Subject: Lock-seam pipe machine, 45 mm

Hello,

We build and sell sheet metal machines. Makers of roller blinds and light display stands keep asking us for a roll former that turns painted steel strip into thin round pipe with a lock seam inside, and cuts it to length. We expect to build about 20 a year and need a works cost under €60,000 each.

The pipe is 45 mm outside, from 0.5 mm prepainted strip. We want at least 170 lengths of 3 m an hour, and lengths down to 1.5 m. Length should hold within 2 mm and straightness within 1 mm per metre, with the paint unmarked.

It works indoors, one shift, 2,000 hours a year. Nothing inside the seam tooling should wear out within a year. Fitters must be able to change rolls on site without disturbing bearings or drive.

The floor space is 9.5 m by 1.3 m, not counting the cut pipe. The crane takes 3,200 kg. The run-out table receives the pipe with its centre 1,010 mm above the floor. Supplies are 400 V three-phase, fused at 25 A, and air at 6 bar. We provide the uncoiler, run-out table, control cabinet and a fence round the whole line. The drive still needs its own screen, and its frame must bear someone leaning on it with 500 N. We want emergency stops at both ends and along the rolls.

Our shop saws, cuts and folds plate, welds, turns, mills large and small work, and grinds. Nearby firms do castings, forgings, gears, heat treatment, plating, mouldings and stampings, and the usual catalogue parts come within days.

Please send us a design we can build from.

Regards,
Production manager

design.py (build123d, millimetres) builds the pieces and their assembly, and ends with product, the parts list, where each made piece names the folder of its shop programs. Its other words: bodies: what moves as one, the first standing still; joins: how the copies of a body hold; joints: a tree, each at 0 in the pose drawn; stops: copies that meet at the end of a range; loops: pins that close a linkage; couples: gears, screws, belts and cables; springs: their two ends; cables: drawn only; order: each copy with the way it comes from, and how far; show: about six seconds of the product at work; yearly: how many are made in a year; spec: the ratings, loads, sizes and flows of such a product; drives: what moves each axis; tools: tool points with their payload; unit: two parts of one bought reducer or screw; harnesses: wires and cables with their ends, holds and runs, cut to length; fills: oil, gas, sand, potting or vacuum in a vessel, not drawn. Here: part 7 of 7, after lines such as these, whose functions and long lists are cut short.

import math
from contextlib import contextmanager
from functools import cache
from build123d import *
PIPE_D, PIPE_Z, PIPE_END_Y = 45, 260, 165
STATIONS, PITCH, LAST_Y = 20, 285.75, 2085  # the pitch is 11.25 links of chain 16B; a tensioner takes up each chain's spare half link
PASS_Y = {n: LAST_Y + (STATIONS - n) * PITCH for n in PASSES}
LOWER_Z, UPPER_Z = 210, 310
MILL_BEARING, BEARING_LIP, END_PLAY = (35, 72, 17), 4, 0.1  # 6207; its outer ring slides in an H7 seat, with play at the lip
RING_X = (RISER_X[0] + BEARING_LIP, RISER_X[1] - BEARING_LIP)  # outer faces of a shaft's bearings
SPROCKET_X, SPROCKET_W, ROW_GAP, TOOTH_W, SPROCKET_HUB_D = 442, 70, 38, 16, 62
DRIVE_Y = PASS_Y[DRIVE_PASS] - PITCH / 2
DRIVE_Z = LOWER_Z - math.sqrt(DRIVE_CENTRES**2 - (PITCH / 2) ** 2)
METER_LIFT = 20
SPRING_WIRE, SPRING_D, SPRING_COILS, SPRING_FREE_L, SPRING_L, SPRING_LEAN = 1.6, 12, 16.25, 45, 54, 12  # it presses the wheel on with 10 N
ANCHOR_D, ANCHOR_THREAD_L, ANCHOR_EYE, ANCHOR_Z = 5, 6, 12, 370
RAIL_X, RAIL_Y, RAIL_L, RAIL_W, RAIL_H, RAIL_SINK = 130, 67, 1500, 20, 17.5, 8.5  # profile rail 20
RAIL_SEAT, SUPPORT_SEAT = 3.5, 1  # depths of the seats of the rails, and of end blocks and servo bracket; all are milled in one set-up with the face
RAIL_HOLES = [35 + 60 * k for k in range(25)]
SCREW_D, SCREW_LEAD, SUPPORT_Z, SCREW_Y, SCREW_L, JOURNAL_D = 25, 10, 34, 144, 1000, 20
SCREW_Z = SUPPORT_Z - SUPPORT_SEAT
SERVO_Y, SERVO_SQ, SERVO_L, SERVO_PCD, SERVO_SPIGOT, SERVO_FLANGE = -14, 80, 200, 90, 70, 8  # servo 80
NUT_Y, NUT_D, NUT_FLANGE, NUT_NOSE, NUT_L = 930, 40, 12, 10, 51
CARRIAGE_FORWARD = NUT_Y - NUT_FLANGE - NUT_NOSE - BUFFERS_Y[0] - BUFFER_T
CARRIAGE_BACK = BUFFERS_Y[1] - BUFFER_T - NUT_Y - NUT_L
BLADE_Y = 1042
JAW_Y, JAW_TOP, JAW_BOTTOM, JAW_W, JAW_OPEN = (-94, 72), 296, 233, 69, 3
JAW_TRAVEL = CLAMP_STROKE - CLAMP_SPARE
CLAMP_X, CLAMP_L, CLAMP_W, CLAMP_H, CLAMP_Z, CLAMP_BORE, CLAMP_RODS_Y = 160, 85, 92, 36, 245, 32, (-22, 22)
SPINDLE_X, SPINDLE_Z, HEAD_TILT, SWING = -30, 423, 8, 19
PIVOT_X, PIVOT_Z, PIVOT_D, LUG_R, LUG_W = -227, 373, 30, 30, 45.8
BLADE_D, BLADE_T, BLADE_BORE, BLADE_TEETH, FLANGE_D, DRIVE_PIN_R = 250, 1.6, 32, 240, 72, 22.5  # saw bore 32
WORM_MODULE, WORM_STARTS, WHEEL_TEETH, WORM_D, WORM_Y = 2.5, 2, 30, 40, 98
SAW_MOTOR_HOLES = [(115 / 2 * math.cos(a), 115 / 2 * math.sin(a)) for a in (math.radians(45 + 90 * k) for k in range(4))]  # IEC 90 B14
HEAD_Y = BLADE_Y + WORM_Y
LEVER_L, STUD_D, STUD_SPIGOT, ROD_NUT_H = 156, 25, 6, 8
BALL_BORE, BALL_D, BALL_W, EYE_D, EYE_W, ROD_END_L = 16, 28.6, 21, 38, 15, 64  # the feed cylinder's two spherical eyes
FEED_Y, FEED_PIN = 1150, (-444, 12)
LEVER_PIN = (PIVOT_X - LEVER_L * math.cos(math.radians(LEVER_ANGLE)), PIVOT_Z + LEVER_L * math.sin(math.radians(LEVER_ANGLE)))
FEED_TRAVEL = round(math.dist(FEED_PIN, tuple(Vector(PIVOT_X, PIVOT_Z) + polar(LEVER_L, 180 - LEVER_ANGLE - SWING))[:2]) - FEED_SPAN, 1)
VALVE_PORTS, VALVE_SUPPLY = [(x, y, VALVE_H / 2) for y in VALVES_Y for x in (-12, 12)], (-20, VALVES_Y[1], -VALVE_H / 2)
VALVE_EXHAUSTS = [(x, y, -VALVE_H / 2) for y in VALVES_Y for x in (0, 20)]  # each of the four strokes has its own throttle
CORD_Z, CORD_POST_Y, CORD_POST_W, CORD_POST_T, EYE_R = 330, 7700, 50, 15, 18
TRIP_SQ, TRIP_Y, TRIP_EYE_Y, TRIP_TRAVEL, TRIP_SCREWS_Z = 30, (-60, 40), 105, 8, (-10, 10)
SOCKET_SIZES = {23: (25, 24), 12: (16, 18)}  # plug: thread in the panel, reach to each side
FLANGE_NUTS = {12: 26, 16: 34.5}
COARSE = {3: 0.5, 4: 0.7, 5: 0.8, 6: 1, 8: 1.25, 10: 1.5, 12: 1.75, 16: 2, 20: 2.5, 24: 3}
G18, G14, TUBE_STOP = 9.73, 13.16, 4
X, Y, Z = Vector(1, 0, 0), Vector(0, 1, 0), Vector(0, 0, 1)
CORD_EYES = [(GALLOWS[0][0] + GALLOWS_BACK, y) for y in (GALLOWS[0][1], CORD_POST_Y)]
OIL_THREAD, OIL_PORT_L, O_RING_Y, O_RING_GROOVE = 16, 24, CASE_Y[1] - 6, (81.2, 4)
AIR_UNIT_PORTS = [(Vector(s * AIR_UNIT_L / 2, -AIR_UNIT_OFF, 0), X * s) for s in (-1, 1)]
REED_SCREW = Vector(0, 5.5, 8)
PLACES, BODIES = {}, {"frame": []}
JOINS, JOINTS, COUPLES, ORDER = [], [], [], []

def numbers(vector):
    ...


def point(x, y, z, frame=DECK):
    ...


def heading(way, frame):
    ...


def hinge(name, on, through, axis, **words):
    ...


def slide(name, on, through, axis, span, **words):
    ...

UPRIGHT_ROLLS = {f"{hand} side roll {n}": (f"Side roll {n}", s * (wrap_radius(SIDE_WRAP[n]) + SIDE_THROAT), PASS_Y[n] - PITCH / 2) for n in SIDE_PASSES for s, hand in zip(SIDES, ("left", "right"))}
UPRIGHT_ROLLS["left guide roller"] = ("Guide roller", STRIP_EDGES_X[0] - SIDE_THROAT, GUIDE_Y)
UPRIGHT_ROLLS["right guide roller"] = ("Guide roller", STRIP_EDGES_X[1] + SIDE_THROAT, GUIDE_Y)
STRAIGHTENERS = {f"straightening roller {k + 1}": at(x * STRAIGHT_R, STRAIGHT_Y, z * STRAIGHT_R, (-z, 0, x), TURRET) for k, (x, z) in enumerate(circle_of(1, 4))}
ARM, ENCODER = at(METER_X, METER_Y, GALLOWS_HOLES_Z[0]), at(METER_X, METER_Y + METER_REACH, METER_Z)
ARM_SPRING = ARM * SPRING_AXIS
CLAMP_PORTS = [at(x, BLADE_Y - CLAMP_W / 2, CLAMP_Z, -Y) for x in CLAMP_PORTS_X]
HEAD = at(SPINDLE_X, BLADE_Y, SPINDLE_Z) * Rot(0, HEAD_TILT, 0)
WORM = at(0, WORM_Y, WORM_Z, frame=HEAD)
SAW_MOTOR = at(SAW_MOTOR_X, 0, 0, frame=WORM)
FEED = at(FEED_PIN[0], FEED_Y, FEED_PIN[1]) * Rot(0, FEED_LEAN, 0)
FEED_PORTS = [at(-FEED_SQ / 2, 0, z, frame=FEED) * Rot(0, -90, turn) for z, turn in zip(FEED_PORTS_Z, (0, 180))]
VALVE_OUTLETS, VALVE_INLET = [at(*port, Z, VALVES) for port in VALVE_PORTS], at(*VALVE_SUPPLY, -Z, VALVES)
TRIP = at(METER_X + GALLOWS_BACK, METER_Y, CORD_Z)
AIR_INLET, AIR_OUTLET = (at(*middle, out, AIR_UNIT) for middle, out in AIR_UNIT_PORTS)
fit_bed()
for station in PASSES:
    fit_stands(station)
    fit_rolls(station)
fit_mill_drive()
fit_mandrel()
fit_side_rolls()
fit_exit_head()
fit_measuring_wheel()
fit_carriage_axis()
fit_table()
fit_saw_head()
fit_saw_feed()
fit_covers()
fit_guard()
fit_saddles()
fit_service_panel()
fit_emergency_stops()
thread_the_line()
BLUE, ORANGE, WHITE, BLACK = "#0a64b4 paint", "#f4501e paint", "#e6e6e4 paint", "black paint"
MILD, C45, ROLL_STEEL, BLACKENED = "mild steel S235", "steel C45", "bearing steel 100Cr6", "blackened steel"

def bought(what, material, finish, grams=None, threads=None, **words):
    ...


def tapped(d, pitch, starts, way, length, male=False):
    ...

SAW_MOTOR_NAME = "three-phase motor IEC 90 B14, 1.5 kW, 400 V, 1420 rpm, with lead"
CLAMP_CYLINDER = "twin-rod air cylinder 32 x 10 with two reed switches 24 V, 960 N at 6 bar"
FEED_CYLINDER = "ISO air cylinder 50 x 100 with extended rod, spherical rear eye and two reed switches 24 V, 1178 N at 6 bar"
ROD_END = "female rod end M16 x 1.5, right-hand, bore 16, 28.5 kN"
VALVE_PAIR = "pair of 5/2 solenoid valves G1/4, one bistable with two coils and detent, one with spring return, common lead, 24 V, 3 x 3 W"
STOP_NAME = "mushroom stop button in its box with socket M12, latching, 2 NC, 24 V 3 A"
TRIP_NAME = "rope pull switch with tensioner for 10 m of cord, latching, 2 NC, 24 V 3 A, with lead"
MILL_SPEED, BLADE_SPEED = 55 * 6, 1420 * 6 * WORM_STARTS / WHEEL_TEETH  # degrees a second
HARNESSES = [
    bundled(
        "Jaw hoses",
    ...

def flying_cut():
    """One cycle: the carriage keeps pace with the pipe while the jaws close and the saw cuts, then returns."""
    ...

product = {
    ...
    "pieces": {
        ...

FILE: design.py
        "Valve block": bought(VALVE_PAIR, "aluminium A380", BLACK, 440, tapped(G14, 1.337, VALVE_PORTS, -Z, 10) + tapped(G14, 1.337, [VALVE_SUPPLY, *VALVE_EXHAUSTS], Z, 10)),
        "Fitting": bought("push-in pneumatic fitting G1/4, 10 mm tube, straight, 10 bar", "brass C360", "nickel", 22, tapped(G14, 1.337, [(0, 0, 0)], -Z, 6, male=True)),
        "Tee fitting": bought("push-in pneumatic banjo tee G1/4, 10 mm tube, swivel branch 4 mm, 10 bar", "brass C360", "nickel", 45, tapped(G14, 1.337, [(0, 0, 0)], -Z, 6, male=True)),
        "Pilot check valve": bought("pilot-operated check valve G1/4, banjo for 10 mm tube, pilot 4 mm, 10 bar", "brass C360", "nickel", 60, tapped(G14, 1.337, [(0, 0, 0)], -Z, 6, male=True)),
        "Small fitting": bought("push-in pneumatic fitting G1/8, 10 mm tube, straight, 10 bar", "brass C360", "nickel", 20, tapped(G18, 0.907, [(0, 0, 0)], -Z, 6, male=True)),
        "Saw motor case": bought(SAW_MOTOR_NAME, "aluminium A380", WHITE, 9500, tapped(8, 1.25, [(0, y, z) for y, z in SAW_MOTOR_HOLES], -X, 14)),
        "Saw motor cowl": bought(SAW_MOTOR_NAME, "steel DC01", WHITE, 350),
        "Saw terminal box": bought(SAW_MOTOR_NAME, "PA6-GF30", "#3a3a38 plastic", 300),
        "Saw motor shaft": bought(SAW_MOTOR_NAME, C45, "steel", 4000),
        "Circlip": bought("internal circlip for bore 62, 2 thick", "spring steel", BLACKENED, flexible=True),
        "Tip circlip": bought("internal circlip for bore 47, 1.75 thick", "spring steel", BLACKENED, flexible=True),
        "Spindle seal": bought("rotary shaft seal 40 x 62 x 7, type A, nbr", "rubber", "black rubber"),
        "Worm seal": bought("rotary shaft seal 35 x 62 x 7, type A, nbr", "rubber", "black rubber"),
        "Sealing cap": bought("bore sealing cap 50 x 7, nbr on steel", "rubber", "black rubber"),
        "Oil plug": bought("oil filler plug M16 x 1.5 with breather and seal", "brass C360", "nickel", threads=tapped(16, 1.5, [(0, 0, 0)], -Z, 9, male=True)),
        "Drain plug": bought("screw plug DIN908 M16x1.5, steel, hexagon socket 8, with seal", C45, "zinc steel", threads=tapped(OIL_THREAD, 1.5, [(0, 0, 0)], -Z, 12, male=True)),
        "Sight glass": bought("oil sight glass M16 x 1.5 with seal", "brass C360", "nickel", threads=tapped(OIL_THREAD, 1.5, [(0, 0, 0)], -Z, 8, male=True)),
        "Cover seal": bought("O-ring 80 x 3, nbr", "rubber NBR", "black rubber"),
        "Shaft circlip": bought("shaft circlip DIN 471 20 x 1.2, groove 19 x 1.3", "spring steel", BLACKENED, flexible=True),
        "Rod nut": bought("piston rod nut M16 x 1.5", C45, "zinc steel", threads=tapped(16, 1.5, [(0, 0, 0)], Z, ROD_NUT_H)),
        "Rod eye": bought(ROD_END, C45, "zinc steel", 157, tapped(16, 1.5, [(0, 0, -ROD_END_L)], Z, 28)),
        "Rod eye ball": bought(ROD_END, ROLL_STEEL, "chrome", 53),
        "Feed cylinder ball": bought(FEED_CYLINDER, ROLL_STEEL, "chrome", 53),
        "Pull dowel 10x60": bought("hardened dowel pin with internal thread ISO8735 10x60, m6", ROLL_STEEL, "steel"),
        **{f"Flange nut M{d}": bought(f"flange nut M{d}, serrated, class 8, zinc plated, DIN 6923", C45, "zinc steel", threads=tapped(d, COARSE[d], [(0, 0, 0)], Z, d)) for d in FLANGE_NUTS},
        "Earth screw M6x8": bought("earthing screw M6x8, hexagon head, with captive toothed lock washer", C45, "zinc steel", threads=tapped(6, 1, [(0, 0, 0)], -Z, 8, male=True)),
        "Cable saddle": bought("screw-fixed saddle for cable ties, M5", "PA6", "white plastic"),
        **{f"Panel socket M{plug}": bought(f"circular panel feed-through M{plug}, {rating}, IP67", "brass C360", "nickel", grams,
                                           tapped(SOCKET_SIZES[plug][0], 1.5, [(0, 0, 0)], -Z, 8, male=True)) for plug, rating, grams in ((23, "630 V 28 A", 90), (12, "60 V 4 A", 25))},
        "Air unit": bought("air service unit G1/4, filter-regulator, lubricator, 800 L/min", "aluminium A380", "light grey paint", 480,
                           [thread for middle, out in AIR_UNIT_PORTS for thread in tapped(G14, 1.337, [middle], -out, 9)]),
        "Dump valve": bought("3/2 hand slide valve G1/4 with coupling nipple, 10 bar", "brass C360", "nickel", 90, tapped(G14, 1.337, [(0, 0, 0)], -Z, 8, male=True)),
        "Exhaust throttle": bought("exhaust throttle with silencer G1/4", "PA6-GF30", "black plastic", 8, tapped(G14, 1.337, [(0, 0, 0)], -Z, 7, male=True)),
        "Limit sensor": bought("flat inductive sensor 44 x 16 x 8, 5 mm, PNP NC 24 V, with lead", "PBT-GF30", "black plastic", 30),
        "Jaw reed switch": bought(CLAMP_CYLINDER, "PA6-GF30", "black plastic", threads=tapped(2, 0.4, [REED_SCREW], -Y, 8)),
        "Reed switch": bought(FEED_CYLINDER, "PA6-GF30", "black plastic", threads=tapped(2, 0.4, [REED_SCREW], -Y, 8)),
        "Gland M20": bought("EMC cable gland M20 x 1.5 for cables of 7 to 13, IP68", "brass C360", "nickel", threads=tapped(20, 1.5, [(0, 0, 0)], -Z, 8, male=True)),
        "Sensor hub": bought("passive sensor distributor, 4 sockets M8, 24 V 2 A, with lead", "PA6-GF30", "black plastic", 70),
        "Stop base": bought(STOP_NAME, "ABS", "yellow plastic"),
        "Stop button": bought(STOP_NAME, "PA6", "red plastic"),
        "Trip switch": bought(TRIP_NAME, "PA6-GF30", "yellow plastic"),
        "Trip plunger": bought(TRIP_NAME, "stainless steel 304", "steel"),
        "Eye bolt": bought("eye bolt DIN580 M8, 140 kg, steel C15E, zinc-plated", "forged steel C15E", "zinc steel", 47, tapped(8, 1.25, [(0, 0, 0)], -Z, 13, male=True)),
        "Spring anchor": bought("post for tension springs M5 x 16, with head", "stainless steel 304", "steel", threads=tapped(ANCHOR_D, 0.8, [(0, 0, 0)], -Z, ANCHOR_THREAD_L, male=True)),
        "Blade": bought(f"HSS circular saw blade 250 x 1.6 x 32, {BLADE_TEETH} teeth", "high-speed steel M2", "#55585c paint"),  # its grey is steam oxide
    },
    "bodies": BODIES,
    "joins": JOINS,
    "joints": [
        hinge("gear motor", "frame", point(SPROCKET_X, DRIVE_Y, DRIVE_Z), X),
        *JOINTS,
        *[hinge(body, "frame", point(x, y, PIPE_Z), Z) for body, (_, x, y) in UPRIGHT_ROLLS.items()],
        *[hinge(body, "frame", numbers(place.position), heading(Z, place)) for body, place in STRAIGHTENERS.items()],
        hinge("measuring arm", "frame", numbers(ARM.position), X, range=[0, METER_LIFT]),
        hinge("measuring wheel", "measuring arm", numbers(ENCODER.position), X),
        slide("pipe", "frame", point(0, LAST_Y, PIPE_Z), -Y, (0, 1000), comes_out=True),
        slide("carriage", "frame", point(0, NUT_Y, SCREW_Z), -Y, (-CARRIAGE_BACK, CARRIAGE_FORWARD)),
        hinge("ball screw", "frame", point(0, SCREW_Y, SCREW_Z), Y),
        slide("jaw", "carriage", point(JAW_W, BLADE_Y, CLAMP_Z), X, (-JAW_OPEN, JAW_TRAVEL - JAW_OPEN)),
        hinge("saw head", "carriage", point(PIVOT_X, HEAD_Y, PIVOT_Z), Y, range=[0, SWING]),
        hinge("blade", "saw head", numbers(HEAD.position), Y),
        hinge("worm", "saw head", numbers(WORM.position), heading(X, WORM)),
        hinge("feed cylinder", "carriage", numbers(FEED.position), Y, range=[0, 3]),
        slide("trip plunger", "frame", point(-TRIP_SQ / 2, TRIP_Y[1], 0, TRIP), Y, (0, TRIP_TRAVEL), holds_by=["Trip plunger-1", "Trip switch-1"]),
        slide("feed rod", "feed cylinder", numbers(FEED.position), heading(Z, FEED), (0, FEED_TRAVEL)),
    ],
    "stops": [
        {"joint": "carriage", "at": CARRIAGE_FORWARD, "between": ["Ball nut-1", "Buffer-1"]},
        {"joint": "carriage", "at": -CARRIAGE_BACK, "between": ["Nut housing-1", "Buffer-2"]},
        {"joint": "jaw", "at": -JAW_OPEN, "between": ["Moving jaw-1", "Pipe-1"]},
        {"joint": "jaw", "at": JAW_TRAVEL - JAW_OPEN, "between": ["Clamp cylinder rods-1", "Clamp cylinder body-1"]},
        {"joint": "saw head", "at": 0, "between": ["Feed cylinder rod-1", "Feed cylinder body-1"]},
        {"joint": "saw head", "at": SWING, "between": ["Gear case-1", "Hex bolt M12x180-1"]},
        {"joint": "measuring arm", "at": 0, "between": ["Measuring wheel-1", "Pipe-1"]},
        {"joint": "measuring arm", "at": METER_LIFT, "between": ["Measuring arm-1", "Arm pin-2"]},
    ],
    "springs": [{"copy": "Arm spring-1", "from": ["frame", point(0, 0, 0, ARM_SPRING)], "to": ["measuring arm", point(0, 0, SPRING_L, ARM_SPRING)]}],
    "cables": [{"d": 4, "finish": "red plastic", "through": [["trip plunger", point(-TRIP_SQ / 2, TRIP_EYE_Y + 11, 0, TRIP), [0, 1, 0]],
                                                             *[["frame", point(x - EYE_R, y, CORD_Z - 7), [0, 1, 0]] for x, y in CORD_EYES]]}],
    "loops": [{"between": ["feed rod", "saw head"], "at": point(LEVER_PIN[0], FEED_Y, LEVER_PIN[1]), "axis": [0, 1, 0]}],
    "couples": [
        *COUPLES,
        {"follows": "ball screw", "drive": "carriage", "ratio": 360 / SCREW_LEAD, "between": ["Ball screw-1", "Ball nut-1"], "unit": True},
        {"follows": "worm", "drive": "blade", "ratio": -WHEEL_TEETH / WORM_STARTS, "between": ["Worm-1", "Worm wheel-1"]},
    ],
    "drives": [
        {"joint": "mill", "by": ["Gear motor case-1", "Gear motor shaft-1"], "rated": 660, "peak": 990, "speed": MILL_SPEED, "brake": True},  # at the roll shafts, after 11 : 17
        {"joint": "carriage", "by": ["Servo case-1", "Servo shaft-1"], "rated": 1800, "peak": 5400, "speed": 450, "brake": False},
        {"joint": "jaw", "by": ["Clamp cylinder body-1", "Clamp cylinder rods-1"], "rated": 960, "peak": 960, "speed": 100, "brake": False},
        {"joint": "saw head", "by": ["Feed cylinder body-1", "Feed cylinder rod-1"], "rated": 145, "peak": 180, "speed": 20, "brake": False},
        {"joint": "blade", "by": ["Saw motor case-1", "Saw motor shaft-1"], "rated": 110, "peak": 220, "speed": BLADE_SPEED, "brake": False},
    ],
    "tools": [{"on": "Fixed jaw-1", "at": point(0, BLADE_Y, PIPE_Z), "payload_kg": 4}],  # a pipe of 6 m
    "fills": [{"in": "Gear case-1", "of": "mineral oil", "litres": 0.1}],  # to the sight glass; the worm wheel dips in it
    "harnesses": HARNESSES,
    "order": ORDER,
    "show": flying_cut(),
    "spec": {
        "grams": 2870000,
        "size": [1170, 8220, 1420],
        "volts": 400,
        "watts": 6500,
        "work": [{"drive": "jaw", "by": "fluid", "out": "jaw", "travel": JAW_TRAVEL, "newtons": 800, "rated": 960},
                 {"drive": "carriage", "by": "motor", "out": "carriage", "travel": CARRIAGE_FORWARD + CARRIAGE_BACK, "newtons": 500, "rated": 1800}],
        "loads": [{"on": "Upper roll 8-1", "newtons": 500, "way": [0, 0, 1]}, {"on": "Round roll-8", "newtons": 2500, "way": [0, 0, 1]},
                  {"joint": "blade", "newton_metres": 110}],
        "flows": [{"of": "air", "bar": 6, "in": point(0, 0, -3, source), "out": point(0, 0, -3, sink), "bore": 4}
                  for source, sink in zip([AIR_OUTLET, *VALVE_OUTLETS], [VALVE_INLET, *CLAMP_PORTS, *FEED_PORTS])],
        "mates": [["Saw deck-1", "rail bed 20", point(RAIL_X, RAIL_Y + RAIL_HOLES[5], -RAIL_SEAT), [0, 0, 1]],
                  ["Nut housing-1", "nut housing 25", point(0, NUT_Y, SCREW_Z), [0, -1, 0]],
                  ["Servo bracket-1", "servo 80 input", point(0, SERVO_Y, SCREW_Z), [0, -1, 0]],
                  ["Gear case-1", "IEC 90 B14 input", numbers(SAW_MOTOR.position), heading(-X, HEAD)],
                  ["Spindle-1", "saw arbor 32", point(0, BLADE_T / 2, 0, HEAD), [0, -1, 0]],
                  ["Stand-1", "housing seat 6207", point(RING_X[0] - END_PLAY, PASS_Y[1], LOWER_Z), [1, 0, 0]]],
    },
}
